Several university labs have asked us for a submarine they can actually run, not just look at. I'd like to offer a free-running laboratory submarine model: torpedo-shaped hull, sail, bow planes, tail fins and a propeller, plus a stand with a label so it can go on show between test runs. Think five a year, at about €15,000 each in parts and workshop time, so there's no money for expensive tooling.

It runs in fresh water, in pools and test basins, and is stored dry. Normal depth is 5 m, but it has to survive and still work at 7.5 m if someone gets it wrong. Top speed 2.5 m/s, and three hours on a charge at an average of 1.5 m/s. It carries 5 kg of the lab's own instruments, with power and a signal line for them. It's steered by radio from the poolside and should lie level in the water. If the electrics fail or the signal drops, it has to come back up by itself. Nobody is going to dive for it.

On its stand it has to fit our 2.0 x 0.4 x 0.7 m transport space, and boat and stand together may weigh 75 kg at most. For exhibitions I want a clean outside, with no screws showing on the top or sides. The lab's technicians should be able to charge it without taking the battery out, and get at fuses and boards while the hull sits on the stand.

---

**What the water asks**

At 7.5 m the water presses with 0.075 MPa. At 2.5 m/s, a 204 mm hull with a drag coefficient of 0.2 has ½ · 1000 · 2.5² · 0.0327 · 0.2 = 20 N of drag. I design the drive for 40 N of thrust and each fin for 20 N of lift. The boat must also stay slightly light at all times, so that surfacing needs no power.

**One dry hull, as slim as its contents allow**

A flooded hull would need a sealed case round every motor, board and battery. A dry hull has one boundary to seal, so apart from the ballast tanks only the sail floods.

A submerged boat weighs what it displaces, so diameter costs mass. This hull displaces about 46.8 litres, and 10 mm more diameter would add some 4.7 kg. The ballast tanks' gears set the lower limit. Their guard reaches 83 mm from the axis, the internal frames have a radius of 88.5 mm, and joint rings and tube bring the outside to 102 mm.

The middle is drawn 6061 tube with a 4 mm wall. As an endless tube it buckles at E/(4(1−ν²)) · (t/R)³ = 1.2 MPa, sixteen times the load. Nose and tail are spun from 5052 sheet, 2.5 mm thick, and by the same formula hold 0.29 MPa. Turning the nose from solid would start from a 32 kg billet. Moulded laminate needs moulds and hours of hand work. Spinning needs one mandrel per shell, which suits five a year and the cost aim.

**Opening the hull without visible screws**

A ring of radial screws is the simple joint, but it shows. A clamp band stands proud of the hull. I use a bayonet at each seam: six lugs, a 30° turn, and one locking screw underneath. Two soft 3.5 mm O-rings are squeezed 11%.

Outside pressure pushes the joint together. The lugs mainly carry inside pressure, which a relief valve limits to 0.3 bar: 0.03 MPa on the 186 mm bore is 815 N, or 136 N a lug. The rings are turned from thick tube, milled and anodised.

**Diving and coming back**

Two piston tanks, 90 mm bore and 175 mm stroke, take 1.1 litres each. One central tank of the same bore would need a 350 mm stroke and a spindle travelling as far again: 700 mm of a 733 mm rack, with no place for the battery. So there is one tank at each end, and they fill together.

Water pushes each piston with 0.075 · 6,362 = 477 N, and I allow 680 N with seal drag. On a Tr12 x 3 spindle, at a thread friction of 0.2, that takes 1.1 N m at the nut. Driving the nut directly would overload the 0.9 N m gear motor. Spur gears of 30 and 110 teeth bring the demand down to about 0.31 N m, against 0.5 N m at the driver's current limit. The spindle's 5.2° lead locks itself while thread friction stays above 0.09, so there is no brake. In PTFE grease that has to be tested; if a piston creeps, it needs one. End switches cut the motor directly, without the controller.

With full tanks the boat is ballasted to stay 0.25 kg light. It dives on its planes, from about 1 m/s, and rises when the propeller stops.

**Steering where the tail is narrow**

At the tail fins the hull's radius is only 62 mm. Between the stern tube and the inner ends of the fin housings there are 26.5 mm, and a standard servo is 36.7 mm tall. The four tail servos therefore sit 156 mm further forward and work through flat brass links. The bow planes share one servo, 60 mm from their cross shaft.

If the lift moves back to mid-chord, the two bow planes ask 2 · 20 N · 0.018 m = 0.7 N m. The servo gives 1.5 N m through a manoeuvre. A tail fin's 20 N, acting 40 mm outside its bush, bends the 6 mm shaft to about 38 MPa. The shafts are hardened 420 stainless, so that a knock on a fin doesn't bend them. Wherever one passes through the hull, it runs in a turned brass housing with two polymer bushes and two O-rings. Fins and sail are printed in PA12, which needs no moulds.

**Driving the propeller**

A 24 V, 150 W brushless motor turns the 8 mm shaft directly through a jaw coupling. Its 0.6 N m at 2,000 rpm is 126 W. The hull needs 20 N · 2.5 m/s = 50 W, or about 100 W at a propeller efficiency of one half. The 95 mm pitch gives 3.2 m/s before slip.

Two 608 bearings carry the shaft, and the forward one takes the thrust. Two pressure seals lie behind them. Motor, stern tube and servos hang on one stainless carrier. With propeller, tail fins and motor off, the rest comes out together, so the seals are changed on the bench.

**A rack that slides out**

Tanks, battery, boards and ballast form one rack on four M6 rods, drawn out forward on two rails. Frames are laser-cut or milled, and spacers are sawn tube. The battery is 25.6 V, 10 Ah lithium iron phosphate, low in the middle. Steel plates hang below the tanks, with 2 mm plates for fine trim.

The rack could tip the tube off its stand, so two stop screws catch it: the first after 245 mm, where the front ballast is dropped, the second after 525 mm, where the fuses and most of the boards are in reach. With both screws out, to change the battery, nothing catches it. The stand needs a removable support ahead of the tube to bear the rack's 23 kg; its fit round the dropping ballast has to be worked out. It must also serve at the second stop, where some 25 N on the front handle would tip the tube.

**Cables and hoses**

Power runs to port and signals to starboard, with round connectors at both hull joints. Coiled trunks let the nose or tail be laid down before it is unplugged. Each tank's hose loops toward the open joint, where both ends can be pushed on. The aerial stands inside the sail, and the magnetometer sits far forward in the nose, away from the motors and the steel ballast.

**Order of assembly**

Rings, rails and sail are bonded to the tube. The rack is built on the bench and slid in from the bow. The carriers act as jigs while frames and housings cure in nose and tail. Then the cables are plugged in, both ends are turned home and locked, and the hull is leak-tested through the hole behind the plug in its port side.

**Check against the brief**

- Depth 7.5 m: the shells hold by calculation. Seals are to be tested.
- 2.5 m/s: to be tested.
- Three hours: to be tested. 256 Wh allows 85 W. At 1.5 m/s the hull needs 11 W, or about 31 W from the battery at 35% overall efficiency. The other 54 W must feed electronics, servos and instruments, whose fuse alone passes 77 W: the labs must name their draw.
- 5 kg of instruments: missed for lack of room; weight and trim are to be tested with a real package. They replace 1.8 kg of nose weights and seven ballast plates of 0.48 kg, with two more plates moved aft to keep the boat level, and have a fused supply and a signal line. The weak spot is room: a tank hose starts about 70 mm behind their mounting. Inside the 125 mm cable coils that leaves 0.9 litres, and 5 kg would have to be twice as dense as aluminium. The nose needs a longer straight part, sized on the labs' packages; each 100 mm adds 3.3 kg to the boat, so the ballast plates must then be counted anew. Even the 241 mm that transport allows would make only 3.8 litres inside the coils, and whether the labs' 5 kg fit in there is still to be checked.
- Lying level: to be trimmed in water. Without instruments, the centre of gravity is only about 12 mm below the centre of buoyancy, so one full and one empty tank would pitch the boat some 30°. With 5 kg on the axis it would be about 8 mm, and nearly 40°. The controller must keep the pistons in step, which isn't shown yet.
- Surfacing by itself: 0.25 kg of buoyancy by estimate, to be tested. Water at 30 °C instead of 10 °C takes up to 0.19 kg of it, so each basin needs its own trim. There is no drop weight or second supply, and a serious leak would use up the reserve, so a weight that drops on a leak or when power fails must be added. The boat can't hover.
- Radio at 5 m: to be tested.
- Fresh water, dry storage: not shown. Chlorinated pools can pit the 420 shafts; their steel needs a soak test.
- Transport space: met as drawn, 1,759 x 332 x 596 mm of 2,000 x 400 x 700. The longer nose may add 241 mm at most.
- Stand and label: met, with two plywood uprights on a base, screwed from below, and a loose acrylic placard.
- Mass: met as drawn, with 65.5 kg allowed for boat and stand against 75. The longer nose and the rack's support may together add 9.5 kg at most. The ballasted boat itself comes to about 44.2 kg.
- No screws on top or sides: met, with a yellow cap pushed into the port vent plug at exhibitions. Without it the plug shows its hexagon socket.
- Charging in place: met, with the nose off.
- Fuses and boards on the stand: met for the fuses and the power board once the support is there, with nose and tail off and the front ballast dropped. Met only in part for the control board: its last 21 mm stay inside the hull's mouth, so replacing it, like the battery, needs the rack lifted out, 23 kg with all its ballast. Once supported, the rack must slide at least 25 mm past the second stop, to free this board.
- €15,000: not costed; quotes and workshop hours have to be summed. Spun shells, printed fins, standard servos, and two tanks and five fin drives built from shared parts serve it.

I haven't drawn the support, the longer nose or the drop weight into the model that follows. All three hold up its release.

design.py (build123d, millimetres) builds the pieces and their assembly, and ends with product, the parts list, where each made piece names the folder of its shop programs. Its other words: bodies: what moves as one, the first standing still; joins: how the copies of a body hold; joints: a tree, each at 0 in the pose drawn; stops: copies that meet at the end of a range; loops: pins that close a linkage; couples: gears, screws, belts and cables; followers: pushed along until they touch; cables: drawn only; order: each copy with the way it comes from, and how far; show: about six seconds of the product at work; yearly: how many are made in a year; spec: the ratings, loads, sizes and flows of such a product; drives: what moves each axis; tools: tool points with their payload; balances: it walks, flies, swims or balances. Part 1 of 4:

FILE: design.py
"""Free-running laboratory submarine model on its stand. X runs aft from the nose, Y to starboard, Z up."""

import math

from build123d import *


# ---------------------------------------------------------------- hull
AXIS_HEIGHT = 365
HULL_D = 204
HULL_R = HULL_D / 2
FRONT_SEAM, AFT_SEAM = 365, 1250
SEAM = 1  # each joint ring shows a black flange of this width
SHELL_WALL = 2.5
TUBE_WALL = 4
TUBE_FROM, TUBE_TO = FRONT_SEAM + SEAM, AFT_SEAM - SEAM
MIDDLE = (FRONT_SEAM + AFT_SEAM) / 2
NOSE_END, TAIL_START = FRONT_SEAM - SEAM, AFT_SEAM + SEAM
SHELL_SEAT = 26  # straight length at a shell's rim
TAIL_TIP = 1691
NOSE_STUB_D, NOSE_STUB_L, STUB_THREAD, STUB_STUD = 16, 35, 8, 11
SIDE_STUB_X, SIDE_STUB_D, SIDE_STUB_L, SIDE_STUD = 800, 15, 15, 12.5
SIDE_STUB_KEY, SIDE_STUB_SOCKET, SEAL_COLLAR = 5, 6, (8.5, 0.8)  # a hexagon socket tightens it; the collar centres its bonded seal
# the side stub plugs the leak-test port, and is slackened to vent the hull before a joint is opened. Tightened to 6 N m, it clamps the tube's wall
# between its seal and a saddle nut: the water presses the seal onto the tube itself, and the wall's curve keeps the nut from turning
TEST_HOLE, SPOT_FACE_D, SPOT_FACE_SINK, TEST_PORT, TEST_PORT_R = 8.2, 16, 0.6, (36, 30, 7.8), HULL_R - TUBE_WALL - 0.1
VENT_CAP_D, VENT_CAP_T = 13, 1.5  # it hides the side stub's socket at exhibitions; its rim stands 1 over the stub's end face, for a fingernail
# control points (x, radius) of the two outlines
NOSE_CURVE = [(0, NOSE_STUB_D / 2), (0, 22), (35, 99), (141, 85), (296, HULL_R), (NOSE_END - SHELL_SEAT, HULL_R)]
TAIL_CURVE = [(TAIL_START + SHELL_SEAT, HULL_R), (1412, HULL_R), (1524, 62), (1594, 78), (TAIL_TIP, 32), (TAIL_TIP, 7)]
GLUE, PIN_PRESS, BEARING_PRESS = 0.4, 0.02, 0.02  # on diameter: play of bonded seats, interference of pins and of outer rings
BED = 0.5  # a side: the adhesive's bed round the socket rings, which takes up the drawn tube's tolerance
# printed pieces are sealed with epoxy; sail, socket rings, rails and shell frames are bedded in a gap-filling methacrylate, all else is bonded with epoxy
# the epoxy also parts the brass housings and inserts from the aluminium; the boat runs in fresh water, and is stored dry
# every screw without a lock nut, and the propeller's nut, goes in with threadlocker
NOSE_HOLE, TAIL_HOLE, NOSE_INSERT_D, NOSE_INSERT_L, NOSE_INSERT_BORE = 12, 10, 15, 21, 15
PAD_D, FORMER_FROM, FORMER_SLEEVE, FORMER_FLOOR, FORMER_TO, FORMER_WALL = 44, 1560, 1630, 1650, 1684, 4

# sail: (x, half thickness, height of the crest over the hull's axis)
SAIL_ROWS = [(487, 8, 78), (497, 19, 110), (510, 28, 146), (525, 34, 180), (544, 39, 208), (571, 43, 225), (610, 45, 231),
             (660, 45, 228), (710, 42, 217), (755, 36, 198), (790, 27, 169), (812, 17, 129), (823, 6, 80)]
SAIL_FOOT, SAIL_FULLNESS, SAIL_BLEND = 64, 2.5, 10
SAIL_WALL = 3.5
# the sail floods freely by holes to starboard, at its root and under its crest: (diameter, height, places along the hull)
SAIL_HOLES = [(8, 99, range(570, 731, 32)), (6, 223, (605, 630))]
AERIAL_X, AERIAL_THREAD, AERIAL_FOOT = 645, 6, 8

# ---------------------------------------------------------------- bayonet joints
# z runs from the seam into the middle tube
RING_L = 76
RING_OD = HULL_D - 2 * (TUBE_WALL + BED)
MOUTH_D, MOUTH_L = 187.6, 11  # wider than the seal bore, so that the O-rings pass the locking screw's hole
SEAL_BORE, RING_BORE, SPIGOT_BORE, JOINT_PLAY = 186, 178, 170, 0.1
LUG_FROM, LUG_W, LUGS = 27, 5, 6
LUG_TO = LUG_FROM + LUG_W
RECESS_TO, SPIGOT_L, LUG_D = LUG_TO + 6.5, LUG_TO + LUG_W, 185
NECK_D = RING_BORE - 0.4
NOTCH_W, SOCKET_NOTCH_ARC, SPIGOT_NOTCH_ARC = 8, 28, 31
BAYONET_TURN, KEY_ARC = 180 / LUGS, 8  # a joint shuts clockwise; one lug and its gap are wider by the key, so that it enters one way only
STOP_ANGLE, STOP_Z, STOP_FLANK_R = -76.8, (LUG_TO + RECESS_TO) / 2, 1.5  # one lug meets the stop pin at home, the next where the joint comes apart
DOWEL_PIN_D, DOWEL_PIN_HOLE, RING_PIN_L, RING_DOWEL_FLOOR = 4, 4.1, 8, 93.5
SOCKET_DOWEL, SPIGOT_DOWEL = (46, -90), (-8, -104)  # (z, angle): they clock the rings in tube and shells
SPANNER_Z, SPANNER_HOLE, PRY_NOTCH_D, PRY_NOTCH_AT = -8, 6, 12, (0, -HULL_R - 2)  # underneath; hole and notch stand in line at home
SKIRT_D, SKIRT_BORE, SKIRT_L = HULL_D - 2 * SHELL_WALL - GLUE, 190, SHELL_SEAT - 1
JOINT_CORD, JOINT_GROOVE_W, JOINT_GROOVE_D, JOINT_GROOVES = 3.5, 4.7, 179.8, (13.5, 20)  # soft rings, squeezed 11% and greased: 6 N m turn the joint, 60 N draw it
LOCK_Z, LOCK_THREAD, LOCK_HOLE, LOCK_FLOOR = 6.5, 4, 4.5, 91
PORT_Z, PORT_ANGLES, PORT_HOLE = 56, (-90, -72), 6  # water port; relief valve in front, depth sensor aft
PORT_THREAD, PORT_PITCH = 9.73, 0.907  # Rp1/8, for taper R1/8 fittings with thread sealant

# ---------------------------------------------------------------- fins and their drives
BOW_SHAFT_X, STERN_SHAFT_X = 190, 1582
BOW_RANGE, STERN_RANGE = 25, 30
# (distance from the hull's axis, leading edge, trailing edge), the edges measured from the shaft
BOW_PLANE = [(80, -23, 66), (158, -15, 45)]
TAIL_FIN = [(42, -44, 47), (142, 5, 50)]
FOIL, FOIL_EDGE, FIN_GAP, FIN_BOSS_D = 0.15, 0.8, 1.2, 11
BOW_SEAT, STERN_SEAT = 91, 59.5  # outer faces of the housings, from the hull's axis
BOW_SHAFT_END, STERN_SHAFT_END = 136, 104
FIN_PLAY, TANG_L, TANG_DEPTH = 0.3, 24, 2  # a fin is bonded on its shaft, and keyed by the flat at the shaft's end
SHAFT_D, SHAFT_PLAY, FLAT_DEPTH, FLAT_L, FLAT_RAMP = 6, 0.03, 0.7, 6, 20  # the flats run out in ramps, which the O-rings ride over
HOUSING_D, HOUSING_L, COLLAR_D, COLLAR_T, COLLAR_HOLE = 14, 18, 17, 2, 17.25
HOUSING_LIP, HOUSING_LIP_BORE, HOUSING_CONE = 1.5, 6.4, 2.5  # the water presses bushes and O-rings against the lip
BUSH_OD, BUSH_L, BUSH_FLANGE, BUSH_T, SLEEVE_L = 8, 8, 12, 1, 6
SHAFT_CORD, BOSS_D, BOSS_DEPTH = 1.2, 22, 15
GLAND_Z = (HOUSING_LIP + SLEEVE_L - HOUSING_L + BUSH_T - BUSH_L) / 2
# each drive lies in a frame of its own: z along the fin shaft from the hull's axis, x toward the servo
ARM, BOW_LINK, STERN_LINK = 20, 60, 156
LINK_W, LINK_T, PIVOT_D, PIVOT_L, PIVOT_THREAD = 9, 2.5, 4, 3, 3
SERVO_SEAT, SERVO_TO_CARRIER = 49, 26
SERVO_L, SERVO_W, SERVO_EARS, SERVO_EAR_T, SERVO_UP, SERVO_DOWN, SERVO_AXIS = 40.4, 20, 54.5, 2.5, 10, 26.7, 10.1
SERVO_MID = SERVO_AXIS - SERVO_L / 2
SERVO_HOLES = [(SERVO_MID + a * 49.5 / 2, b * 10 / 2) for a in (-1, 1) for b in (-1, 1)]  # standard-size servo
SERVO_LEAD = 4 - SERVO_DOWN
HORN_FROM, HORN_TO = 12.1, 16.6
LINK_FACE = SERVO_SEAT - HORN_TO
LEVER_FROM, LEVER_TO, LEVER_HUB, LEVER_TIP = 17.5, STERN_SEAT - HOUSING_L - 0.3, 14, 9
LEVER_SCREW_Z, LEVER_THREAD, LEVER_SCREW_L = 26, 5, 8
CRADLE_R, CRADLE_L, CRADLE_PLAY = 21, 22, 0.3  # a cradle's socket holds each lever's hub in line with its housing until the shaft is in
BOOM, BOOM_WALL, BOOM_FOOT, BOOM_GUSSET, INERTIAL_X = (28, 20), 3, (30, 134), (52, 70), 70  # the bow cradle also carries the magnetometer, far from motors and steel
BRACKET_T, BRACKET_W, BRACKET_BEND, BRACKET_TIP, BRACKET_TOP = 2, 34, 2, -40, 67
FOOT_HOLES = [(61, -10), (61, 10)]
NUT_STRIP, STRIP_HOLES = (8, 20, 4), [(0, y) for _, y in SERVO_HOLES[:2]]
BOW_FRAME_D, STERN_FRAME_D, SHELL_FRAME_BORE, SHELL_FRAME_T, FRAME_LUG = 191.2, 177.6, 158, 6, (18, 30)
LIMBER = (12, 4)  # bilge water passes under the shell frames
CARRIER_D, CARRIER_T, CARRIER_SCREW_R, CARRIER_DOWEL_D = 168, 4, 74, 4
CARRIER_SCREW_ANGLES, CARRIER_DOWEL_ANGLES = (45, 135, 225, 315), (37, 217)
LEAD_HOLE_D, LEAD_HOLE_R, LEAD_SLOT_W, KEY_HOLE_D = 8, 73, 4, 10
BOW_CARRIER_X = BOW_SHAFT_X + BOW_LINK + SERVO_TO_CARRIER
STERN_CARRIER_X = STERN_SHAFT_X - STERN_LINK - SERVO_TO_CARRIER

# ---------------------------------------------------------------- propeller drive
MOTOR_FLANGE, MOTOR_FLANGE_T, MOTOR_D, MOTOR_L, MOTOR_SHAFT_L = 57, 5, 56, 82, 21
MOTOR_PILOT, MOTOR_HOLES = 38.1, 47.14  # NEMA 23
HUB_D, HUB_L, JAW_L = 25, 11, 12
# bell and stern tube are screwed to the carrier and come out with it, so that seals and bearings are changed on the bench
BELL_T, BELL_SQUARE, BELL_FLANGE_D, BELL_D, BELL_SCREW_GRID, BELL_SINK = 7, 60, 78, 36, (28, 48), 3.3
MOTOR_X = STERN_CARRIER_X - CARRIER_T - BELL_T
COUPLING_X = MOTOR_X + MOTOR_SHAFT_L - HUB_L
STERN_TUBE_D, STERN_TUBE_BORE, STERN_TUBE_X, STERN_TUBE_L = 30, 18, 1444, 226
TUBE_SEAT_D, TUBE_SEAT_PLAY, BELL_SEAT_L, SOCKET_SEAT_L = 28, 0.04, 22, 42
BELL_SEAT_SCREW, COLLAR_SCREW, BELL_FLAT = (STERN_TUBE_X + 16, 90), (STERN_SHAFT_X, 45), (9, 0.6)  # (x, angle): they fix the tube in the bell, and the cradle on the tube
TUBE_CORD, TUBE_GROOVE_D, TUBE_GROOVE_W, TUBE_GROOVES = 2, 25, 2.65, (193, 198)
STERN_SOCKET_D, STERN_SOCKET_TO = 34, STERN_TUBE_X + STERN_TUBE_L + 1
PROP_SHAFT_D, BEARING_D, BEARING_W = 8, 22, 7  # 608 bearings, seals 8 x 22 x 7
THRUST_SEAT, SEAL_SEAT = 11, 22  # depths of the stern tube's two bores
THRUST_X = STERN_TUBE_X + THRUST_SEAT - BEARING_W
SEAL_TRACK_D, SEAL_TRACK_X = 7.96, STERN_TUBE_X + STERN_TUBE_L - SEAL_SEAT + BEARING_W  # the aft bearing passes over the hardened track without touching it
BORE_CLIP, SHAFT_CLIP = (23, 1.1, 1), (7.6, 0.9, 0.8)  # DIN 472 and DIN 471: groove diameter, groove width, ring thickness
PROP_X, PROP_HUB_L, PROP_HUB_D, PROP_BORE = TAIL_TIP + 1, 14, (22, 18), 8.2
PROP_PIN_D, PROP_PIN_L, PROP_THREAD_L = 3, 16, 10
PROP_NUT_D, PROP_NUT_L, PROP_NUT_BORE, PROP_NUT_FLATS = 15, 18, 13, 13
PROP_SHAFT_X = COUPLING_X + HUB_L + JAW_L
PROP_SHAFT_L = PROP_X + PROP_HUB_L + PROP_THREAD_L - 1 - PROP_SHAFT_X
# thin matt black blades, 90 across: (radius, chord, thickness, skew angle)
BLADES, PROP_PITCH = 7, 95
BLADE_ROWS = [(7, 11, 2.8, 0), (15, 12.5, 2.5, 0), (23, 14.5, 2.1, 3), (31, 15, 1.8, 7), (38, 12, 1.5, 13), (42, 6, 1.2, 18)]

# ---------------------------------------------------------------- rack
# its two halves are alike; z runs from an end frame's inner face toward the middle, y up
RACK_L = AFT_SEAM - FRONT_SEAM - 2 * RING_L
RACK_D, END_FRAME_T = RING_BORE - 1, 3
BAY, HEAD_T = 220, 12
HEAD_TO = BAY + HEAD_T
RAIL_W, RAIL_H, RAIL_TOP, RAIL_ANGLES, RAIL_SCREW_R, RAIL_NOTCH_W = 12, 20, 77.7, (-118, -62), 83, 15
RAIL_LEAD, RAIL_LEAD_L = 1.5, 12  # ramps on the top and the sides of both ends take the rack from the rings' bores, where it lies 0.6 low
FRAME_RAIL_PLAY, BALLAST_RAIL_PLAY = 0.1, 0.8  # only the frames ride on the rails; the plates hang clear of them on their keel rod
RAIL_L, RAIL_DOWEL_R, RAIL_DOWEL_L = RACK_L - 0.5, 93.2, 10  # dowels in the socket rings place the rails; they lie on pads of adhesive, and water runs under them
KEEL_Y, KEEL_NOTCH_W, TRAY_NOTCH_W = -60, 18, 44  # the rack slides in and out over the front hose elbow, which stays sealed in the hull
KEEL_FLAT = -79  # the discs are cut flat here, and pass the relief valve with three turns of its thread to spare
# Two screws in the front ring stop the rack before its weight can tip the tube off the stand. The starboard one catches the front head frame when the front
# ballast is just out of the tube. With that ballast dropped and that screw out, the port one catches the aft head frame when the fuses and boards are out.
# For the battery both screws come out, and the rack is carried by its two handles
RACK_STOP_Z, RACK_STOP_ANGLES, RACK_STOP_THREAD, RACK_STOP_NOTCH = 46, (0, 180), 6, (16, 6)
HANDLE_SPAN, HANDLE_H, HANDLE_W, HANDLE_T = 108, 38, 12, 3
UPPER_RODS, LOWER_RODS = [(-66, 48), (66, 48)], [(-60, -46), (60, -46)]
RODS, ROD_HOLE, ROD_L = UPPER_RODS + LOWER_RODS, 6.6, 765
ROD_END = END_FRAME_T + 9  # how far a keel rod reaches past its bay
SPACER_D, SPACER_WALL, SHORT_SPACER = 8, 0.8, 24
SHEET, SHEET_BEND = 2, 2
TRAY_L = RACK_L - 2 * HEAD_TO - 2 * SHORT_SPACER
# With its sail flooded the boat displaces 46.8 litres. So ballasted it weighs 44.2 kg, and lies level with its centre of gravity 12 under its centre of buoyancy.
# Empty tanks leave 22 of the hull dry. Full ones put the hull under but leave the boat 0.25 kg light: it dives on its planes, from 1 m/s,
# and floats up by itself when the propeller stops, whatever has failed in its electrics
BALLAST_T, BALLAST_TOP, BALLAST_D, BALLAST_PLATES = 12, -32, 176, (13, 10)  # front bay, aft bay
TRIM_T, TRIM_PLATES = 2, (5, 3)  # thin plates of 80 g, counted out by trial in the water with full tanks, set that reserve
BALLAST_SLOT_W, KEEL_ROD, KEEL_ROD_L = 12, (0, -48), 240  # with a bay's keel rod drawn, its plates drop out and the rack stays together
NOSE_WEIGHTS, WEIGHT, WEIGHT_HOLE = 3, (60, 60, 20), 4.5  # they balance the propulsion motor
CHANNELS, CHANNEL_D, SOCKET_HOLE = [(-70, -18), (70, -18)], 18, 20.2  # GX20 sockets
SENSOR_WAY, SENSOR_WAY_D, GROMMET_HOLE = (-40, 64), 16, 20
AERIAL_NOTCH = (12, 7)  # open to the rim: the rack slides in and out past the aerial's lead
CHARGE_AT, CHARGE_HOLE, CHARGE_BACK = (74, 19), 12.2, 10  # GX12 socket: with the nose off, the battery is charged in place
SENSOR_SOCKETS, SENSOR_PLUG_L = {"depth": (-29, 71), "leak": (-54, 22)}, 34  # GX12 on the aft frame, for the two sensors that stay in the hull
TRAY_Z, TRAY_W, TONGUE_W, TRAY_SCREW_Y, TRAY_THREAD_L = KEEL_Y - SHEET, 104, 38, 13, 11  # the tray comes out downward, between the lower rods
END_LIP_Y, END_LIP_W = 33, 20
BATTERY = (216, 82, 68)
LIP_W, LIP_H, LIP_RELIEF, LIP_REACH = 60, 14, 3, BATTERY[1] / 2 + 0.5 + SHEET  # the tray's lips keep the battery in the middle
STRAP_X, STRAP_W, STRAP_T, STRAP_SLOT = 55, 20, 1.2, (22, 3)
DECK_Z, DECK_W, DECK_EAR, CLINCH_HOLE = 33, 104, 13, 4.2
GUIDE, GUIDE_PLAY, GUIDE_SCREWS, GUIDE_THREAD_L = (216, 80, 20), 0.3, [(x, 0) for x in (-90, -30, 30, 90)], 13
GUIDE_BODY_W, GUIDE_FLANGE_T = 54, 8  # the end switches hang under its two flanges
WINDOW_D, WINDOW_H, WINDOW_Y, WINDOW_AHEAD = 25, 5, 31.5, 3  # a disc cutter opens the grooves' outer walls for the switches' levers

# piston tanks
TANK, TANK_BORE, TANK_D, STROKE = (12, 20), 90, 100, 175
CAP_FLANGE, CAP_TO, CAP_BOSS_D, CAP_BOSS_L, CAP_GROOVE_Z, CAP_GROOVE_D = 4, 16, 30, 6, 7.5, 85.2
TANK_CORD, TANK_GROOVE_W = 3, 4
PISTON_D, PISTON_L, PISTON_GROOVES, PISTON_GROOVE_D, PISTON_HOLE = 89.6, 26, (4, 18), 84.7, 20
PISTON_SKIRT, PISTON_SKIRT_BORE = 5, 78  # the last stop of a full tank: the skirt lands on the head frame, and the piston never touches the turning nut
SPINDLE_D, SPINDLE_PITCH, SPINDLE_L, SPINDLE_IN_PISTON, SPINDLE_STUD = 12, 3, 260, 16, 8  # Tr12 x 3, right-handed, with an M8 stud at each end; it runs in PTFE grease
# ISO 2904: the spindle's core, the nut's bore and its major diameter; the flanks' angle, and the width at the root of either groove, which leaves 0.07 of play
SPINDLE_CORE, NUT_CORE, NUT_MAJOR, TRAPEZOID_ANGLE, TRAPEZOID_ROOT = 8.5, 9, 12.5, 30, 1
SPINDLE_Z = CAP_TO + PISTON_L - SPINDLE_IN_PISTON
CYLINDER_SEAT_D, CYLINDER_SEAT, NUT_BEARING, BEARING_LIP, KEEPER_R = 98, 2, (20, 32, 7), 28, 19.8  # 6804 bearing
NUT_Z = CAP_TO + PISTON_L + STROKE + 1
NUT_FLANGE_D, NUT_FLANGE_T, NUT_L, NUT_THREAD_L, NUT_BORE = 23.5, BAY + CYLINDER_SEAT - NUT_Z, 35, 16, 13
WHEEL_Z = BAY + CYLINDER_SEAT + NUT_BEARING[2]
MODULE, WHEEL_TEETH, PINION_TEETH, BACKLASH = 1, 110, 30, 0.08
WHEEL_FACE, WHEEL_L, WHEEL_HUB, WHEEL_SCREW_Z = (6, 14), 24, 36, 19
PINION_Z, PINION_FACE, PINION_L, PINION_HUB, PINION_SCREW_Z, PINION_PHASE = HEAD_TO + 2, 9, 16, 20, 12.5, 180 / PINION_TEETH
GEAR_MOTOR = (TANK[0] - MODULE * (WHEEL_TEETH + PINION_TEETH) / 2, TANK[1])
GEAR_MOTOR_D, GEAR_MOTOR_L, GEAR_MOTOR_BOSS, GEAR_MOTOR_PCD, GEAR_MOTOR_SHAFT, MOTOR_WEB = 36, 104, 22, 28, 8, 3
VENT, VENT_D = (TANK[0], TANK[1] - 33), 8
GUARD_GAP, GUARD_WALL, GUARD_EAR, GUARD_SCREW_R, GUARD_SCREW_ANGLES = 1.5, 2, (9, 3), 64, (-62, 118, 206)  # a guard shuts both gears off from the cables
STRIKER_W, STRIKER_H, STRIKER_L, STRIKER_OFF = 18, 16, 20, 1  # it sits outboard on its spindle, so that a released roller stays clear of the thread
STRIKER_RAMP, STRIKER_RAMP_L, STRIKER_DWELL = 3, 5, 0.5  # at a stop, the roller is past its ramp by the dwell; its switch opens 1.8 before the stop, and the piston coasts 0.4
STRIKER_Z = SPINDLE_Z + SPINDLE_L - STRIKER_L
STRIKER_TRAVEL = [STRIKER_Z + STRIKER_L / 2 + s - RACK_L / 2 for s in (0, STROKE)]  # from the rack's middle

# ---------------------------------------------------------------- electrics
BOARD_T, STANDOFF_L = 1.6, 8
MAIN_BOARD, MAIN_BOARD_HOLES, POWER_BOARD_X, CONTROL_BOARD_X = (100, 100), (90, 90), -54, 54
JUNCTION_BOARD, JUNCTION_HOLES, JUNCTION_Y = (72, 38), (64, 30), 55
# sockets on the boards, from each board's middle. No plug fits a socket of another supply within its reach: they differ in series or in their number of ways
POWER_SOCKETS = {"battery": (-28, -18), "nose": (12, -18), "tail": (32, -18), "switch": (-42, 30), "link": (42, 18)}
CONTROL_SOCKETS = {"nose": (-24, 28), "tail": (-1, 28), "front motor": (-26, -29), "aft motor": (22, 28), "link": (-42, 18),
                   "radio": (-33, 7), "depth": (42, 8), "leak": (42, -6), "front ends": (-12, -40), "aft ends": (10, 42)}
JUNCTION_SOCKETS = {"power": (-19, -11), "drive": (19, -11), "converter": (-22, 1), "signal": (0, 1), "aux": (26, 3), "leak": (0, -7),
                    "servo 1": (18, 13), "servo 2": (6, 13), "servo 3": (-6, 13), "servo 4": (-18, 13)}
# cased units with two ears: (length, width, height), the ears' holes 8 further apart than the case is long
POWER_CASE, SENSOR_CASE, REED_CASE, EAR_T, EAR_L = (40, 22, 42), (40, 22, 14), (14, 8, 6), 2, 8
# subminiature microswitch, from the middle between its two holes, its lever toward +y: case, foot, holes, terminals, hinge; the roller from the hinge; the lever's slope at rest, and its swing
SWITCH_CASE, SWITCH_FOOT, SWITCH_HOLES, SWITCH_HOLE, SWITCH_TABS, SWITCH_TAB = (19.8, 10.2, 6.4), 2.9, [(-4.75, 0), (4.75, 0)], 2.35, (-8, 0.8, 8), (0.5, 6.4, 3.2)
SWITCH_HINGE, SWITCH_LEVER, SWITCH_LEVER_W, SWITCH_ROLLER, SWITCH_REST, SWITCH_SWING = (-8.6, 7.6), (16, 3.4), 3.6, 4.8, 12.5, 9
CARRIER_UNITS = [(-43, 0), (43, 0)]
POWER_TRUNK_D, SIGNAL_TRUNK_D = 6, 4.5
CABLE_POST, CABLE_POST_L, CLIP_REACH, CLIP_W, CLIP_T = (73, 20), 40, 8, 9, 0.8  # clips take the trunks' pull when the nose or the tail is drawn off
LOOP_R, LOOP_TURNS, LOOP_FROM = (76, 65), 1.5, 42  # beyond the hose, the trunks' coils let the nose or the tail be laid down half a metre off, before its plugs are undone
RADIO_AT, MAGNET_SWITCH_AT = (-42, 5), (22, 75)
LEAK_PROBE, LEAK_PROBE_X = (12, 14, 2), (330, 1286, 1160)  # on the floor of nose, tail and tube, at their lowest: 0.06 litre wets one

# ---------------------------------------------------------------- stand
BASE_X, BASE_L, BASE_W, BOARD = 222, 1130, 332, 36
UPRIGHT_X, UPRIGHT_W, UPRIGHT_H = (486, 1089), 254, 310
FELT_T, FELT_W, FELT_ARC = 2, 30, 140
STAND_SCREWS, STAND_DOWELS, DOWEL_D, DOWEL_L, DOWEL_IN_BASE = (-96, 0, 96), (-48, 48), 10, 50, 20
WOOD_SCREW_D, WOOD_SCREW_L, WOOD_PILOT = 5, 70, 3.5
PLACARD_AT, PLACARD_W, PLACARD_H, PLACARD_FOOT, PLACARD_T, PLACARD_LEAN = (796, -145), 240, 130, 62, 4, 23

UP = (Align.CENTER, Align.CENTER, Align.MIN)
DOWN = (Align.CENTER, Align.CENTER, Align.MAX)
CUT = Mode.SUBTRACT


def polar(radius, angle):
    return radius * math.cos(math.radians(angle)), radius * math.sin(math.radians(angle))


def radial(angle, z, radius=0):
    """A place on a round piece, its z pointing outward at that angle and its x along the piece's axis."""
    return Location(Plane((*polar(radius, angle), z), x_dir=(0, 0, 1), z_dir=(*polar(1, angle), 0)))


def grid(size, at=(0, 0)):
    return [(at[0] + a * size[0] / 2, at[1] + b * size[1] / 2) for a in (-1, 1) for b in (-1, 1)]


def ears(case, at, across=False):
    """The two screws of a cased unit that lies along x, or across it."""
    reach = (case[0] + EAR_L) / 2
    return [(at[0], at[1] + s * reach) if across else (at[0] + s * reach, at[1]) for s in (-1, 1)]


def section(outside, inside=None):
    """Half section of a turned piece from its outside and inside, as (diameter, z) with z rising."""
    inside = inside or [(0, outside[0][1]), (0, outside[-1][1])]
    with BuildSketch(Plane.XZ) as half:
        with BuildLine():
            Polyline(*[(d / 2, z) for d, z in outside + inside[::-1]], close=True)
        make_face()
    return half.sketch


def band(d0, d1, z, width):
    """Half section of a groove or a plain ring."""
    return section([(d1, z), (d1, z + width)], [(d0, z), (d0, z + width)])


def outer(d, z0, z1, c=0.5):
    return [(d - 2 * c, z0), (d, z0 + c), (d, z1 - c), (d - 2 * c, z1)]


def inner(d, z0, z1, c=0.5):
    return [(d + 2 * c, z0), (d, z0 + c), (d, z1 - c), (d + 2 * c, z1)]


def ring(d0, d1, width):
    with BuildPart() as piece:
        revolve(band(d0, d1, 0, width), Axis.Z)
    return piece.part


# ================================================================ hull
def hull_line(curve, off=0.0, run=(0, 1)):
    """An outline, or a parallel to it that lies off further out."""
    line = Edge.make_bezier(*[Vector(*p) for p in curve])
    if not off:
        return line
    steps = [run[0] + (run[1] - run[0]) * (1 - math.cos(math.pi * k / 32)) / 2 for k in range(33)]
    return Edge.make_spline([line @ s + Vector(0, 0, off).cross(line % s) for s in steps], parameters=steps)


def hull_radius(curve, x, off=0.0):
    return hull_line(curve, off).intersect(Axis((x, 0, 0), (0, 1, 0)))[0].Y


def hull_body(curve, off=0.0, run=(0, 1)):
    """The solid of revolution under an outline or its parallel."""
    line = hull_line(curve, off, run)
    with BuildPart() as body:
        with BuildSketch():
            with BuildLine():
                add(line)
                Polyline(line @ 0, ((line @ 0).X, 0), ((line @ 1).X, 0), line @ 1)
            make_face()
        revolve(axis=Axis.X)
    return body.part


def along_hull(points):
    """Half section about the hull's axis from (x, radius)."""
    with BuildSketch() as half:
        Polygon(*points, align=None)
    return half.sketch


def round_hull(x, angle, radius=0):
    """A place on the hull, its z pointing outward at an angle from starboard toward the top."""
    return Location(Plane((x, *polar(radius, angle)), x_dir=(1, 0, 0), z_dir=(0, *polar(1, angle))))


BOW_ANGLES, STERN_ANGLES = (0, 180), (0, 90, 180, 270)


def over_ring(k, holes):
    """Holes in the skin over the front or the aft joint: (z, angle, diameter) on the ring become (x, angle from starboard toward the top, diameter)."""
    seam, way = ((FRONT_SEAM, 1), (AFT_SEAM, -1))[k]
    return [(seam + way * z, 90 + way * (angle - 90), d) for z, angle, d in holes]


SPIGOT_HOLES = [(SPANNER_Z, -90, SPANNER_HOLE), (*SPIGOT_DOWEL, DOWEL_PIN_HOLE)]
NOSE_HOLES, TAIL_HOLES = over_ring(0, SPIGOT_HOLES), over_ring(1, SPIGOT_HOLES)
TUBE_HOLES = [hole for k in (0, 1) for hole in over_ring(k, [(LOCK_Z, -90, LOCK_HOLE), (*SOCKET_DOWEL, DOWEL_PIN_HOLE), *[(PORT_Z, a, PORT_HOLE) for a in PORT_ANGLES]])]


def shell(curve, rim, hole, x, angles, rim_holes):
    """An outline with a flat, pierced tip and a straight seat at its rim, with holes for the fin housings, the ring's dowel and a pin spanner."""
    lines = [hull_line(curve), hull_line(curve, -SHELL_WALL)]
    tip = 0 if rim > curve[0][0] else 1
    with BuildPart() as piece:
        with BuildSketch():
            with BuildLine():
                add(lines)
                Polyline(lines[0] @ tip, *[((line @ tip).X, hole / 2) for line in lines], lines[1] @ tip)
                Polyline(lines[0] @ (1 - tip), (rim, HULL_R), (rim, HULL_R - SHELL_WALL), lines[1] @ (1 - tip))
            make_face()
        revolve(axis=Axis.X)
        with Locations(*[round_hull(x, a) for a in angles]):
            Cylinder(COLLAR_HOLE / 2, HULL_R, align=UP, mode=CUT)
        for at, angle, d in rim_holes:
            with Locations(round_hull(at, angle, HULL_R)):
                Cylinder(d / 2, 2 * SHELL_WALL, align=DOWN, mode=CUT)
    return piece.part


def make_nose_shell():
    return shell(NOSE_CURVE, NOSE_END, NOSE_HOLE, BOW_SHAFT_X, BOW_ANGLES, NOSE_HOLES)


def make_tail_shell():
    return shell(TAIL_CURVE, TAIL_START, TAIL_HOLE, STERN_SHAFT_X, STERN_ANGLES, TAIL_HOLES)


def housing_seat():
    """What is left free for a fin housing, from the housing's outer face."""
    hole, recess = HOUSING_D + GLUE, COLLAR_D + GLUE
    with BuildPart() as seat:
        revolve(section([(hole, -HOUSING_L - 2), (hole, -COLLAR_T), (recess, -COLLAR_T), (recess, 10)]), Axis.Z)
    return seat.part


LINING = -SHELL_WALL - GLUE / 2


def make_bow_pad():
    """A boss for a fin housing, bonded inside the nose."""
    with BuildPart() as pad:
        with Locations(round_hull(BOW_SHAFT_X, 90, BOW_SEAT - BOSS_DEPTH)):
            Cone(BOSS_D / 2, PAD_D / 2, 9, align=UP)
        with Locations(round_hull(BOW_SHAFT_X, 90, BOW_SEAT - BOSS_DEPTH + 9)):
            Cylinder(PAD_D / 2, BOSS_DEPTH, align=UP)
        add(hull_body(NOSE_CURVE, LINING, (0.2, 0.9)), mode=Mode.INTERSECT)
        with Locations(round_hull(BOW_SHAFT_X, 90, BOW_SEAT)):
            add(housing_seat(), mode=CUT)
    return pad.part


def make_tail_former():
    """A cone that is bonded into the tail's end: four bosses for the fin housings, and a ribbed sleeve for the stern socket."""
    end, socket = STERN_SOCKET_TO, (STERN_SOCKET_D + GLUE) / 2
    with BuildPart() as room:
        add(hull_body(TAIL_CURVE, LINING - FORMER_WALL, (0.3, 0.85)))
        split(bisect_by=Plane.YZ.offset(FORMER_FLOOR), keep=Keep.BOTTOM)
        with Locations(*[round_hull(STERN_SHAFT_X, a, STERN_SEAT - BOSS_DEPTH) for a in STERN_ANGLES]):
            Cone(BOSS_D / 2, BOSS_D / 2 + 6, 20, align=UP, mode=CUT)
        with Locations(Plane.YZ.offset(FORMER_SLEEVE)):
            Cylinder(socket + FORMER_WALL, HULL_R, align=UP, mode=CUT)
            with PolarLocations(0, 2, 45, 180):
                Box(HULL_D, FORMER_WALL, HULL_R, align=UP, mode=CUT)
    with BuildPart() as former:
        add(hull_body(TAIL_CURVE, LINING))
        split(bisect_by=Plane.YZ.offset(FORMER_FROM), keep=Keep.TOP)
        split(bisect_by=Plane.YZ.offset(FORMER_TO), keep=Keep.BOTTOM)
        add(room.part, mode=CUT)
        revolve(along_hull([(FORMER_SLEEVE, 0), (FORMER_SLEEVE, socket + 1), (FORMER_SLEEVE + 1, socket), (end, socket), (end, TAIL_HOLE / 2), (TAIL_TIP, TAIL_HOLE / 2), (TAIL_TIP, 0)]), Axis.X, mode=CUT)
        with Locations(*[round_hull(STERN_SHAFT_X, a, STERN_SEAT) for a in STERN_ANGLES]):
            add(housing_seat(), mode=CUT)
    return former.part


NOSE_INSERT_OUT = [(NOSE_HOLE - GLUE - 0.6, 0.2), (NOSE_HOLE - GLUE, 0.5), (NOSE_HOLE - GLUE, SHELL_WALL), (NOSE_INSERT_D, SHELL_WALL), (NOSE_INSERT_D, NOSE_INSERT_L - 1), (NOSE_INSERT_D - 2, NOSE_INSERT_L)]


def make_nose_insert():
    """Its blind thread keeps the nose tight without the stub."""
    with BuildPart() as insert:
        revolve(section(NOSE_INSERT_OUT), Axis.Z)
        Cylinder(STUB_THREAD / 2, NOSE_INSERT_BORE, align=UP, mode=CUT)
    return insert.part


def make_middle_tube():
    with BuildPart() as tube:
        with BuildSketch(Plane.YZ.offset(TUBE_FROM)):
            Circle(HULL_R)
            Circle(HULL_R - TUBE_WALL, mode=CUT)
        extrude(amount=TUBE_TO - TUBE_FROM)
        for x, angle, d in [*TUBE_HOLES, (AERIAL_X, 90, AERIAL_THREAD), (SIDE_STUB_X, 180, TEST_HOLE)]:
            with Locations(round_hull(x, angle, HULL_R)):
                Cylinder(d / 2, 2 * TUBE_WALL, align=DOWN, mode=CUT)
        with Locations(round_hull(SIDE_STUB_X, 180, HULL_R - SPOT_FACE_SINK)):
            Cylinder(SPOT_FACE_D / 2, TUBE_WALL, align=UP, mode=CUT)
    return tube.part


def sail_body(wall):
    """The sail, or the room inside it, lofted through arches that stand inside the hull."""
    crest, arches = Edge.make_spline([Vector(*row) for row in SAIL_ROWS]), []
    for k in range(25):
        at, way = crest @ (k / 24), crest % (k / 24)
        inward = Vector(way.Z, 0, -way.X).normalized() * wall
        half, high = at.Y - wall, at.Z + inward.Z - SAIL_FOOT
        turns = [polar(1, a) for a in (0, 10, 26, 46, 68, 90, 112, 134, 154, 170, 180)]
        points = [Vector(at.X + inward.X, half * math.copysign(abs(c) ** (2 / SAIL_FULLNESS), c), SAIL_FOOT + high * abs(s) ** (2 / SAIL_FULLNESS)) for c, s in turns]
        arches.append(Wire([Edge.make_spline(points, parameters=list(range(len(points)))), Edge.make_line(points[-1], points[0])]))
    return Solid.make_loft(arches)


SAIL_NEST = Rot(-24, 76, 0) * Pos(-AERIAL_X, 0, -HULL_R)  # in one piece, the sail only fits the powder bed from corner to corner


def make_sail():
    on_axis = Location(Plane.YZ.offset(AERIAL_X))
    with BuildPart() as sail:
        add(sail_body(0))
        with Locations(on_axis):
            Cylinder(HULL_R - 1.5, 500)  # the blend runs a little under the hull's skin, so that it ends in a sound edge
        fillet(sail.edges().filter_by(GeomType.BSPLINE), SAIL_BLEND)
        with Locations(on_axis):
            Cylinder(HULL_R + GLUE / 2, 600, mode=CUT)
        add(sail_body(SAIL_WALL), mode=CUT)
        for d, z, places in SAIL_HOLES:
            with Locations(*[Location((x, 0, z), (-90, 0, 0)) for x in places]):
                Cylinder(d / 2, HULL_R, align=UP, mode=CUT)
    with BuildPart() as nested:
        with Locations(SAIL_NEST):
            add(sail.part)
    return nested.part


STUD_RELIEF = (6.4, 2)  # diameter and width of the threads' run-out
NOSE_STUB_OUT = [(STUB_THREAD - 2, -STUB_STUD), (STUB_THREAD, 1 - STUB_STUD), (STUB_THREAD, 0), (NOSE_STUB_D, 0), (NOSE_STUB_D, NOSE_STUB_L - 1.5), (NOSE_STUB_D - 3, NOSE_STUB_L)]
SIDE_STUB_OUT = [(STUB_THREAD - 2, -SIDE_STUD), (STUB_THREAD, 1 - SIDE_STUD), (STUB_THREAD, -SEAL_COLLAR[1] - STUD_RELIEF[1]), (SEAL_COLLAR[0], -SEAL_COLLAR[1]),
                 (SEAL_COLLAR[0], 0), (SIDE_STUB_D, 0), (SIDE_STUB_D, SIDE_STUB_L - 2), (SIDE_STUB_D - 4, SIDE_STUB_L)]


def stub(outside, shoulder=0):
    with BuildPart() as piece:
        revolve(section(outside), Axis.Z)
        revolve(band(STUD_RELIEF[0], STUB_THREAD + 1, shoulder - STUD_RELIEF[1], STUD_RELIEF[1]), Axis.Z, mode=CUT)
    return piece.part


def make_nose_stub():
    return stub(NOSE_STUB_OUT)


def make_side_stub():
    with BuildPart() as plug:
        add(stub(SIDE_STUB_OUT, -SEAL_COLLAR[1]))
        with BuildSketch(Plane.XY.offset(SIDE_STUB_L)):
            RegularPolygon(SIDE_STUB_KEY / 2, 6, major_radius=False)
        extrude(amount=-SIDE_STUB_SOCKET, mode=CUT)
    return plug.part


def make_vent_cap():
    """Its hexagon is filed to a push fit in the side stub's socket."""
    return hexagon(SIDE_STUB_KEY, 1 - SIDE_STUB_SOCKET, 0, [(VENT_CAP_D, 0), (VENT_CAP_D, VENT_CAP_T - 0.5), (VENT_CAP_D - 1, VENT_CAP_T)])


def make_test_port():
    """A saddle nut inside the tube, its crest on z = 0. It cures in place under the tightened stub, and the epoxy only keeps it there while the stub is out."""
    with BuildPart() as port:
        with BuildSketch(Plane.YZ):
            with Locations((0, -TEST_PORT_R)):
                Circle(TEST_PORT_R)
            Rectangle(TEST_PORT[1], 2 * TEST_PORT[2], mode=Mode.INTERSECT)
        extrude(amount=TEST_PORT[0] / 2, both=True)
        Cylinder(STUB_THREAD / 2, TEST_PORT[2], align=DOWN, mode=CUT)
    return port.part


# ================================================================ bayonet joints
SOCKET_OUT = [(HULL_D, 0), (HULL_D, SEAM), (RING_OD, SEAM), (RING_OD, RING_L - 1), (RING_OD - 2, RING_L)]
SOCKET_IN = [(MOUTH_D + 1, 0), (MOUTH_D, 0.5), (MOUTH_D, MOUTH_L), (SEAL_BORE, MOUTH_L + 2.5), (SEAL_BORE, LUG_FROM), (RING_BORE + 1, LUG_FROM),
             (RING_BORE, LUG_FROM + 0.5), (RING_BORE, RING_L - 1), (RING_BORE + 2, RING_L)]
SPIGOT_OUT = [(SKIRT_D - 2, -SEAM - SKIRT_L), (SKIRT_D, 1 - SEAM - SKIRT_L), (SKIRT_D, -SEAM), (HULL_D, -SEAM), (HULL_D, 0), (MOUTH_D - JOINT_PLAY, 0),
              (MOUTH_D - JOINT_PLAY, MOUTH_L - 1), (SEAL_BORE - JOINT_PLAY, MOUTH_L), (SEAL_BORE - JOINT_PLAY, LUG_TO - 1), (LUG_D, LUG_TO), (LUG_D, SPIGOT_L - 1), (LUG_D - 2, SPIGOT_L)]
SPIGOT_IN = [(SKIRT_BORE, -SEAM - SKIRT_L), (SKIRT_BORE, -19), (SPIGOT_BORE, -12), (SPIGOT_BORE, SPIGOT_L - 0.5), (SPIGOT_BORE + 1, SPIGOT_L)]
NECK = (LUG_FROM - 0.5, LUG_W + 0.5 + JOINT_PLAY)  # start and width of the groove in which the socket's lugs turn
SOCKET_NOTCH_R, SPIGOT_NOTCH_R = (SEAL_BORE - 0.4 - NOTCH_W) / 2, (NECK_D + 0.1 + NOTCH_W) / 2
SOCKET_GAPS, SPIGOT_GAPS = ([(360 / LUGS * k - KEY_ARC / 2 * (k == 1), arc + wider * (k == 1)) for k in range(LUGS)]
                            for arc, wider in ((SOCKET_NOTCH_ARC, KEY_ARC), (SPIGOT_NOTCH_ARC, -KEY_ARC)))  # middle and arc of each
STOP_FLANK = [tuple(Vector(r, STOP_FLANK_R - DOWEL_PIN_D / 2).rotate(Axis.Z, STOP_ANGLE))[:2] for r in (HULL_R, NECK_D / 2 + 0.1 + STOP_FLANK_R)]  # it squares the lug's end
RAIL_DOWELS = [polar(RAIL_DOWEL_R, a) for a in RAIL_ANGLES]


def notches(radius, spans, z):
    """The gaps between a ring's lugs, as a round cutter leaves them."""
    with BuildSketch(Plane.XY.offset(z)) as gaps:
        for middle, arc in spans:
            SlotArc(Edge.make_circle(radius, start_angle=-arc / 2, end_angle=arc / 2).rotate(Axis.Z, middle), NOTCH_W)
    return gaps.sketch


def make_socket_ring():
    with BuildPart() as socket:
        revolve(section(SOCKET_OUT, SOCKET_IN), Axis.Z)
        revolve(band(RING_BORE - 1, SEAL_BORE, LUG_TO, RECESS_TO - LUG_TO), Axis.Z, mode=CUT)
        extrude(notches(SOCKET_NOTCH_R, SOCKET_GAPS, LUG_FROM), LUG_W, dir=(0, 0, 1), mode=CUT)
        with Locations(radial(-90, LOCK_Z)):
            Cylinder(LOCK_THREAD / 2, HULL_R, align=UP, mode=CUT)
        with Locations(*[radial(a, PORT_Z) for a in PORT_ANGLES]):
            Cylinder(PORT_THREAD / 2, HULL_R, align=UP, mode=CUT)
        with Locations(*[radial(a, RACK_STOP_Z) for a in RACK_STOP_ANGLES]):
            Cylinder(RACK_STOP_THREAD / 2, HULL_R, align=UP, mode=CUT)
        with Locations(radial(STOP_ANGLE, STOP_Z)):
            Cylinder(DOWEL_PIN_D / 2, HULL_R, align=UP, mode=CUT)
        with Locations(radial(*SOCKET_DOWEL[::-1], RING_DOWEL_FLOOR)):
            Cylinder(DOWEL_PIN_HOLE / 2, RING_PIN_L, align=UP, mode=CUT)
        with Locations(*[(*at, RING_L) for at in RAIL_DOWELS]):
            Cylinder(DOWEL_PIN_D / 2, RAIL_DOWEL_L / 2 + 1, align=DOWN, mode=CUT)
        with Locations(PRY_NOTCH_AT):
            Cylinder(PRY_NOTCH_D / 2, SEAM, align=UP, mode=CUT)
    return socket.part


def make_spigot_ring():
    with BuildPart() as spigot:
        revolve(section(SPIGOT_OUT, SPIGOT_IN), Axis.Z)
        for z in JOINT_GROOVES:
            revolve(band(JOINT_GROOVE_D, HULL_D, z, JOINT_GROOVE_W), Axis.Z, mode=CUT)
        revolve(band(NECK_D, HULL_D, *NECK), Axis.Z, mode=CUT)
        extrude(notches(SPIGOT_NOTCH_R, SPIGOT_GAPS, LUG_TO), LUG_W, dir=(0, 0, 1), mode=CUT)
        with Locations(radial(-90, LOCK_Z, LOCK_FLOOR)):
            Cylinder(LOCK_HOLE / 2, 10, align=UP, mode=CUT)
        with BuildSketch(Plane.XY.offset(LUG_TO)):
            SlotArc(Edge.make_line(*STOP_FLANK), 2 * STOP_FLANK_R)
        extrude(amount=LUG_W, dir=(0, 0, 1), mode=CUT)
        for z, angle, d in SPIGOT_HOLES:
            with Locations(radial(angle, z, RING_DOWEL_FLOOR)):
                Cylinder(d / 2, RING_PIN_L, align=UP, mode=CUT)
    return spigot.part


# ================================================================ fins and their drives
def foil(span, front, back):
    """A symmetric four-digit section with a blunt trailing edge."""
    chord, stations = back - front, (1, 0.8, 0.6, 0.42, 0.26, 0.13, 0.05, 0.012)
    half = lambda s: 5 * FOIL * chord * (0.2969 * s**0.5 - 0.126 * s - 0.3516 * s**2 + 0.2843 * s**3 - 0.1036 * s**4) + FOIL_EDGE / 2 * s
    side = [(front + chord * s, half(s)) for s in stations]
    points = [Vector(x, y, span) for x, y in [*side, (front, 0), *[(x, -y) for x, y in side[::-1]]]]
    return Wire([Edge.make_spline(points), Edge.make_line(points[-1], points[0])])


def fin(rows, curve, x, seat, shaft_end, flat_angle):
    """An all-moving fin about its shaft, z; its root follows the hull."""
    foot, bore = seat + BUSH_T + 0.1, SHAFT_D + FIN_PLAY
    with BuildPart() as blade:
        add(Solid.make_loft([foil(*row) for row in rows]))
        with Locations((-x, 0, 0)):
            add(hull_body(curve, FIN_GAP, (0.1, 0.95)), mode=CUT)
        with Locations((0, 0, foot)):
            Cylinder(FIN_BOSS_D / 2, 6, align=UP)
        Cylinder(bore / 2, shaft_end - TANG_L + FIN_PLAY, align=UP, mode=CUT)
        with BuildSketch():
            Circle(bore / 2)
            with Locations(polar(bore - TANG_DEPTH, flat_angle)):
                Rectangle(bore, bore, mode=CUT)
        extrude(amount=shaft_end + 0.5, mode=CUT)
    return blade.part


def make_bow_plane():
    return fin(BOW_PLANE, NOSE_CURVE, BOW_SHAFT_X, BOW_SEAT, BOW_SHAFT_END, 0)


def make_tail_fin():
    return fin(TAIL_FIN, TAIL_CURVE, STERN_SHAFT_X, STERN_SEAT, STERN_SHAFT_END, 180)


# the cone at a housing's inner end leads the lever in under it
HOUSING_OUT = [(HOUSING_D - 2 * HOUSING_CONE, -HOUSING_L), (HOUSING_D, HOUSING_CONE - HOUSING_L), (HOUSING_D, -COLLAR_T), (COLLAR_D, -COLLAR_T), (COLLAR_D, -0.5), (COLLAR_D - 1, 0)]
HOUSING_IN = [(HOUSING_LIP_BORE, -HOUSING_L), (HOUSING_LIP_BORE, HOUSING_LIP - HOUSING_L), (BUSH_OD, HOUSING_LIP - HOUSING_L), (BUSH_OD, -0.8), (BUSH_OD + 0.6, 0)]


def make_fin_housing():
    with BuildPart() as housing:
        revolve(section(HOUSING_OUT, HOUSING_IN), Axis.Z)
    return housing.part


FIN_SHAFT_OUT = outer(SHAFT_D - SHAFT_PLAY, LEVER_FROM + 1.5, STERN_SHAFT_END, 0.8)
CROSS_SHAFT_OUT = outer(SHAFT_D - SHAFT_PLAY, -BOW_SHAFT_END, BOW_SHAFT_END, 0.8)
FIN_SHAFT_TANGS = [STERN_SHAFT_END - TANG_L / 2]
CROSS_SHAFT_TANGS = [side * (BOW_SHAFT_END - TANG_L / 2) for side in (-1, 1)]
SHAFT_FLAT = SHAFT_D / 2 - FLAT_DEPTH


def ramp(depth):
    return depth / math.tan(math.radians(FLAT_RAMP))

def keyed_shaft(outside, tangs):
    """Hardened, so that a knock on a fin's tip doesn't bend it."""
    with BuildPart() as shaft:
        revolve(section(outside), Axis.Z)
        with BuildSketch(Plane.XZ):
            for z, length, depth in [(LEVER_SCREW_Z, FLAT_L, FLAT_DEPTH), *[(z, TANG_L, TANG_DEPTH) for z in tangs]]:
                floor, reach = SHAFT_D / 2 - depth, length / 2 + ramp(depth)
                Polygon((floor, z - length / 2), (SHAFT_D / 2, z - reach), (SHAFT_D / 2, z + reach), (floor, z + length / 2), align=None)
        extrude(amount=SHAFT_D, both=True, mode=CUT)
    return shaft.part


def make_fin_shaft():
    return keyed_shaft(FIN_SHAFT_OUT, FIN_SHAFT_TANGS)


def make_cross_shaft():
    return keyed_shaft(CROSS_SHAFT_OUT, CROSS_SHAFT_TANGS)


def lever_outline():
    with BuildSketch() as arm:
        with BuildLine():
            lean = math.degrees(math.asin((LEVER_HUB - LEVER_TIP) / 2 / ARM))
            hub, tip = CenterArc((0, 0), LEVER_HUB / 2, 180 - lean, 180 + 2 * lean), CenterArc((0, ARM), LEVER_TIP / 2, lean, 180 - 2 * lean)
            Line(hub @ 1, tip @ 0)
            Line(tip @ 1, hub @ 0)
        make_face()
    return arm.sketch


def make_lever():
    with BuildPart() as lever:
        extrude(Plane.XY.offset(LINK_FACE) * lever_outline(), LEVER_TO - LINK_FACE)
        with Locations((0, 0, LEVER_FROM)):
            Cylinder(LEVER_HUB / 2, LINK_FACE - LEVER_FROM, align=UP)
        revolve(section(inner(SHAFT_D, LEVER_FROM, LEVER_TO)), Axis.Z, mode=CUT)
        with Locations((0, ARM, 0)):
            Cylinder(PIVOT_THREAD / 2, LEVER_TO, align=UP, mode=CUT)
        with Locations(radial(0, LEVER_SCREW_Z)):
            Cylinder(LEVER_THREAD / 2, LEVER_HUB, align=UP, mode=CUT)  # the screw's tip bears on the shaft's flat
    return lever.part


def lever_socket():
    """What a cradle leaves free for a lever's hub, along the fin shaft."""
    d, floor = LEVER_HUB + 2 * CRADLE_PLAY, LEVER_FROM - CRADLE_PLAY
    with BuildPart() as socket:
        revolve(section([(d, floor), (d, CRADLE_R - 0.5), (d + 1, CRADLE_R)]), Axis.Z)
    return socket.part


def make_stern_cradle():
    """A collar on the stern tube, with a socket for each of the four levers."""
    with BuildPart() as cradle:
        with BuildSketch():
            RegularPolygon(CRADLE_R + 1, 8, major_radius=False, rotation=22.5)
            Rectangle(2 * CRADLE_R, 2 * CRADLE_R, mode=Mode.INTERSECT)
        extrude(amount=CRADLE_L / 2, both=True)
        revolve(section(inner(STERN_TUBE_D + CRADLE_PLAY, -CRADLE_L / 2, CRADLE_L / 2)), Axis.Z, mode=CUT)
        with Locations(*[radial(a, 0) for a in STERN_ANGLES]):
            add(lever_socket(), mode=CUT)
        with Locations(radial(COLLAR_SCREW[1], 0)):
            Cylinder(4.3 / 2, 2 * CRADLE_R, align=UP, mode=CUT)
    return cradle.part


BOOM_SCREWS = [(y, side * r) for side in (-1, 1) for r, y in FOOT_HOLES]
INERTIAL_Z = INERTIAL_X - BOW_CARRIER_X


def make_bow_cradle():
    """A boom ahead of the bow carrier, whose face is z = 0: a channel, open downward, with the lever's socket at its side and the inertial unit on its tip."""
    length, shaft = (SENSOR_CASE[0] + 2 * EAR_L) / 2 + 2 - INERTIAL_Z, BOW_SHAFT_X - BOW_CARRIER_X
    with BuildPart() as cradle:
        with BuildSketch():
            RectangleRounded(*BOOM_FOOT, 4)
            with Locations(*BOOM_SCREWS):
                Circle(FOOT_HOLE / 2, mode=CUT)
        extrude(amount=-BOOM_WALL)
        with BuildSketch():
            Rectangle(*BOOM)
            with Locations((0, -BOOM_WALL)):
                Rectangle(BOOM[0] - 2 * BOOM_WALL, BOOM[1], mode=CUT)
        extrude(amount=-length)
        with BuildSketch(Plane.YZ):
            Polygon((-BOOM_GUSSET[0], 0), (-BOOM[1] / 2, -BOOM_GUSSET[1]), (BOOM[1] / 2, -BOOM_GUSSET[1]), (BOOM_GUSSET[0], 0), align=None)
        extrude(amount=BOOM_WALL / 2, both=True)
        with Locations(radial(0, shaft, BOOM[0] / 2)):
            Cylinder(BOOM[1] / 2 - 0.5, CRADLE_R - BOOM[0] / 2, align=UP)
        with Locations(radial(0, shaft)):
            add(lever_socket(), mode=CUT)
            Cylinder(SHAFT_D / 2 + 1.5, 2 * CRADLE_R, mode=CUT)
        with Locations(*[radial(90, z) for z, _ in ears(SENSOR_CASE, (INERTIAL_Z, 0))]):
            Cylinder(FOOT_HOLE / 2, BOOM[1], align=UP, mode=CUT)
    return cradle.part


LINK_HOLE = PIVOT_D + 0.03


def link_outline(length):
    with BuildSketch() as flat:
        with Locations((length / 2, 0)):
            SlotCenterToCenter(length, LINK_W)
    return flat.sketch


def link(length):
    return plate(link_outline(length), LINK_T, [(LINK_HOLE, [(0, 0), (length, 0)])])


def make_bow_link():
    return link(BOW_LINK)


def make_stern_link():
    return link(STERN_LINK)


SERVO_WINDOW, LEAD_NOTCH, EAR_HOLE, FOOT_HOLE = (SERVO_L + 0.5, SERVO_W + 0.5), (3, 5), 4.3, 3.4


def servo_window():
    with BuildSketch() as window:
        with Locations((SERVO_MID, 0)):
            RectangleRounded(*SERVO_WINDOW, 1)
        with Locations((SERVO_MID + SERVO_WINDOW[0] / 2, 0)):
            RectangleRounded(*LEAD_NOTCH, 1)  # the servo's lead passes here
    return window.sketch


def bent_strip(length, height, t, radius, plane):
    """Section of a right-angle bend: the heel at the origin, one leg along -x, the other along +y."""
    with BuildSketch(plane) as strip:
        Polygon((-length, 0), (0, 0), (0, height), (-t, height), (-t, t), (-length, t), align=None)
        corner = lambda x, y: strip.vertices().sort_by_distance((x, y, 0))[0]
        fillet(corner(-t, t), radius)
        fillet(corner(0, 0), radius + t)
    return strip.sketch


def make_servo_bracket():
    """About the servo's axis, z; the servo's ears lie on z = 0 and the foot stands on the carrier."""
    heel = Plane.XZ.shift_origin((SERVO_TO_CARRIER, 0, 0))
    with BuildPart() as bracket:
        extrude(bent_strip(SERVO_TO_CARRIER - BRACKET_TIP, BRACKET_TOP - SERVO_SEAT, BRACKET_T, BRACKET_BEND, heel), BRACKET_W / 2, both=True)
        with BuildSketch():
            add(servo_window())
            with Locations(*SERVO_HOLES):
                Circle(EAR_HOLE / 2)
        extrude(amount=BRACKET_T, mode=CUT)
        with BuildSketch(Plane.YZ.offset(SERVO_TO_CARRIER)):
            with Locations(*[(y, r - SERVO_SEAT) for r, y in FOOT_HOLES]):
                Circle(FOOT_HOLE / 2)
        extrude(amount=-BRACKET_T, mode=CUT)
    return bracket.part


def make_nut_strip():
    """It takes the two screws of a servo's ear, where a spanner has no room."""
    with BuildPart() as strip:
        Box(*NUT_STRIP, align=UP)
        with Locations(*STRIP_HOLES):
            Cylinder(4 / 2, NUT_STRIP[2], align=UP, mode=CUT)  # M4
    return strip.part


CARRIER_SCREWS = [polar(CARRIER_SCREW_R, a) for a in CARRIER_SCREW_ANGLES]
CARRIER_DOWELS = [polar(CARRIER_SCREW_R, a) for a in CARRIER_DOWEL_ANGLES]
QUARTERS = (0, 90, 180, 270)
BRACKET_SCREWS = [tuple(Vector(*p).rotate(Axis.Z, a))[:2] for a in QUARTERS for p in FOOT_HOLES]
MOTOR_SCREWS = grid((MOTOR_HOLES, MOTOR_HOLES))
BELL_SCREWS = grid(BELL_SCREW_GRID)
JUNCTION_POSTS = grid(JUNCTION_HOLES, (0, JUNCTION_Y))
CARRIER_M3 = [*JUNCTION_POSTS, *[p for at in CARRIER_UNITS for p in ears(POWER_CASE, at, True)], *BELL_SCREWS, *[(side * CABLE_POST[0], CABLE_POST[1]) for side in (-1, 1)]]
CARRIER_HOLES = [(4.5, CARRIER_SCREWS), (CARRIER_DOWEL_D + 0.2, CARRIER_DOWELS), (FOOT_HOLE, BRACKET_SCREWS)]


def plate(outline, thickness, holes):
    """A flat piece from its outline and its round holes, as (diameter, places)."""
    with BuildPart() as piece:
        extrude(outline, thickness)
        for d, places in holes:
            with Locations(*places):
                Cylinder(d / 2, thickness, align=UP, mode=CUT)
    return piece.part


def shell_frame_outline(d):
    with BuildSketch() as flat:
        Circle(SHELL_FRAME_BORE / 2)
        with PolarLocations(CARRIER_SCREW_R + 2, 4, CARRIER_SCREW_ANGLES[0]):
            RectangleRounded(*FRAME_LUG, 4, mode=CUT)
        window = flat.sketch
        Circle(d / 2)
        add(window, mode=CUT)
        with Locations((0, -d / 2)):
            RectangleRounded(LIMBER[0], 2 * LIMBER[1], 2, mode=CUT)
    return flat.sketch


def shell_frame(d):
    """It goes into its shell screwed to the carrier, and the fin shafts in their levers hold it in place while the adhesive cures; its rim is filed where the shell is tight."""
    return plate(shell_frame_outline(d), SHELL_FRAME_T, [(4, CARRIER_SCREWS), (CARRIER_DOWEL_D, CARRIER_DOWELS)])


def make_bow_frame():
    return shell_frame(BOW_FRAME_D)


def make_stern_frame():
    return shell_frame(STERN_FRAME_D)
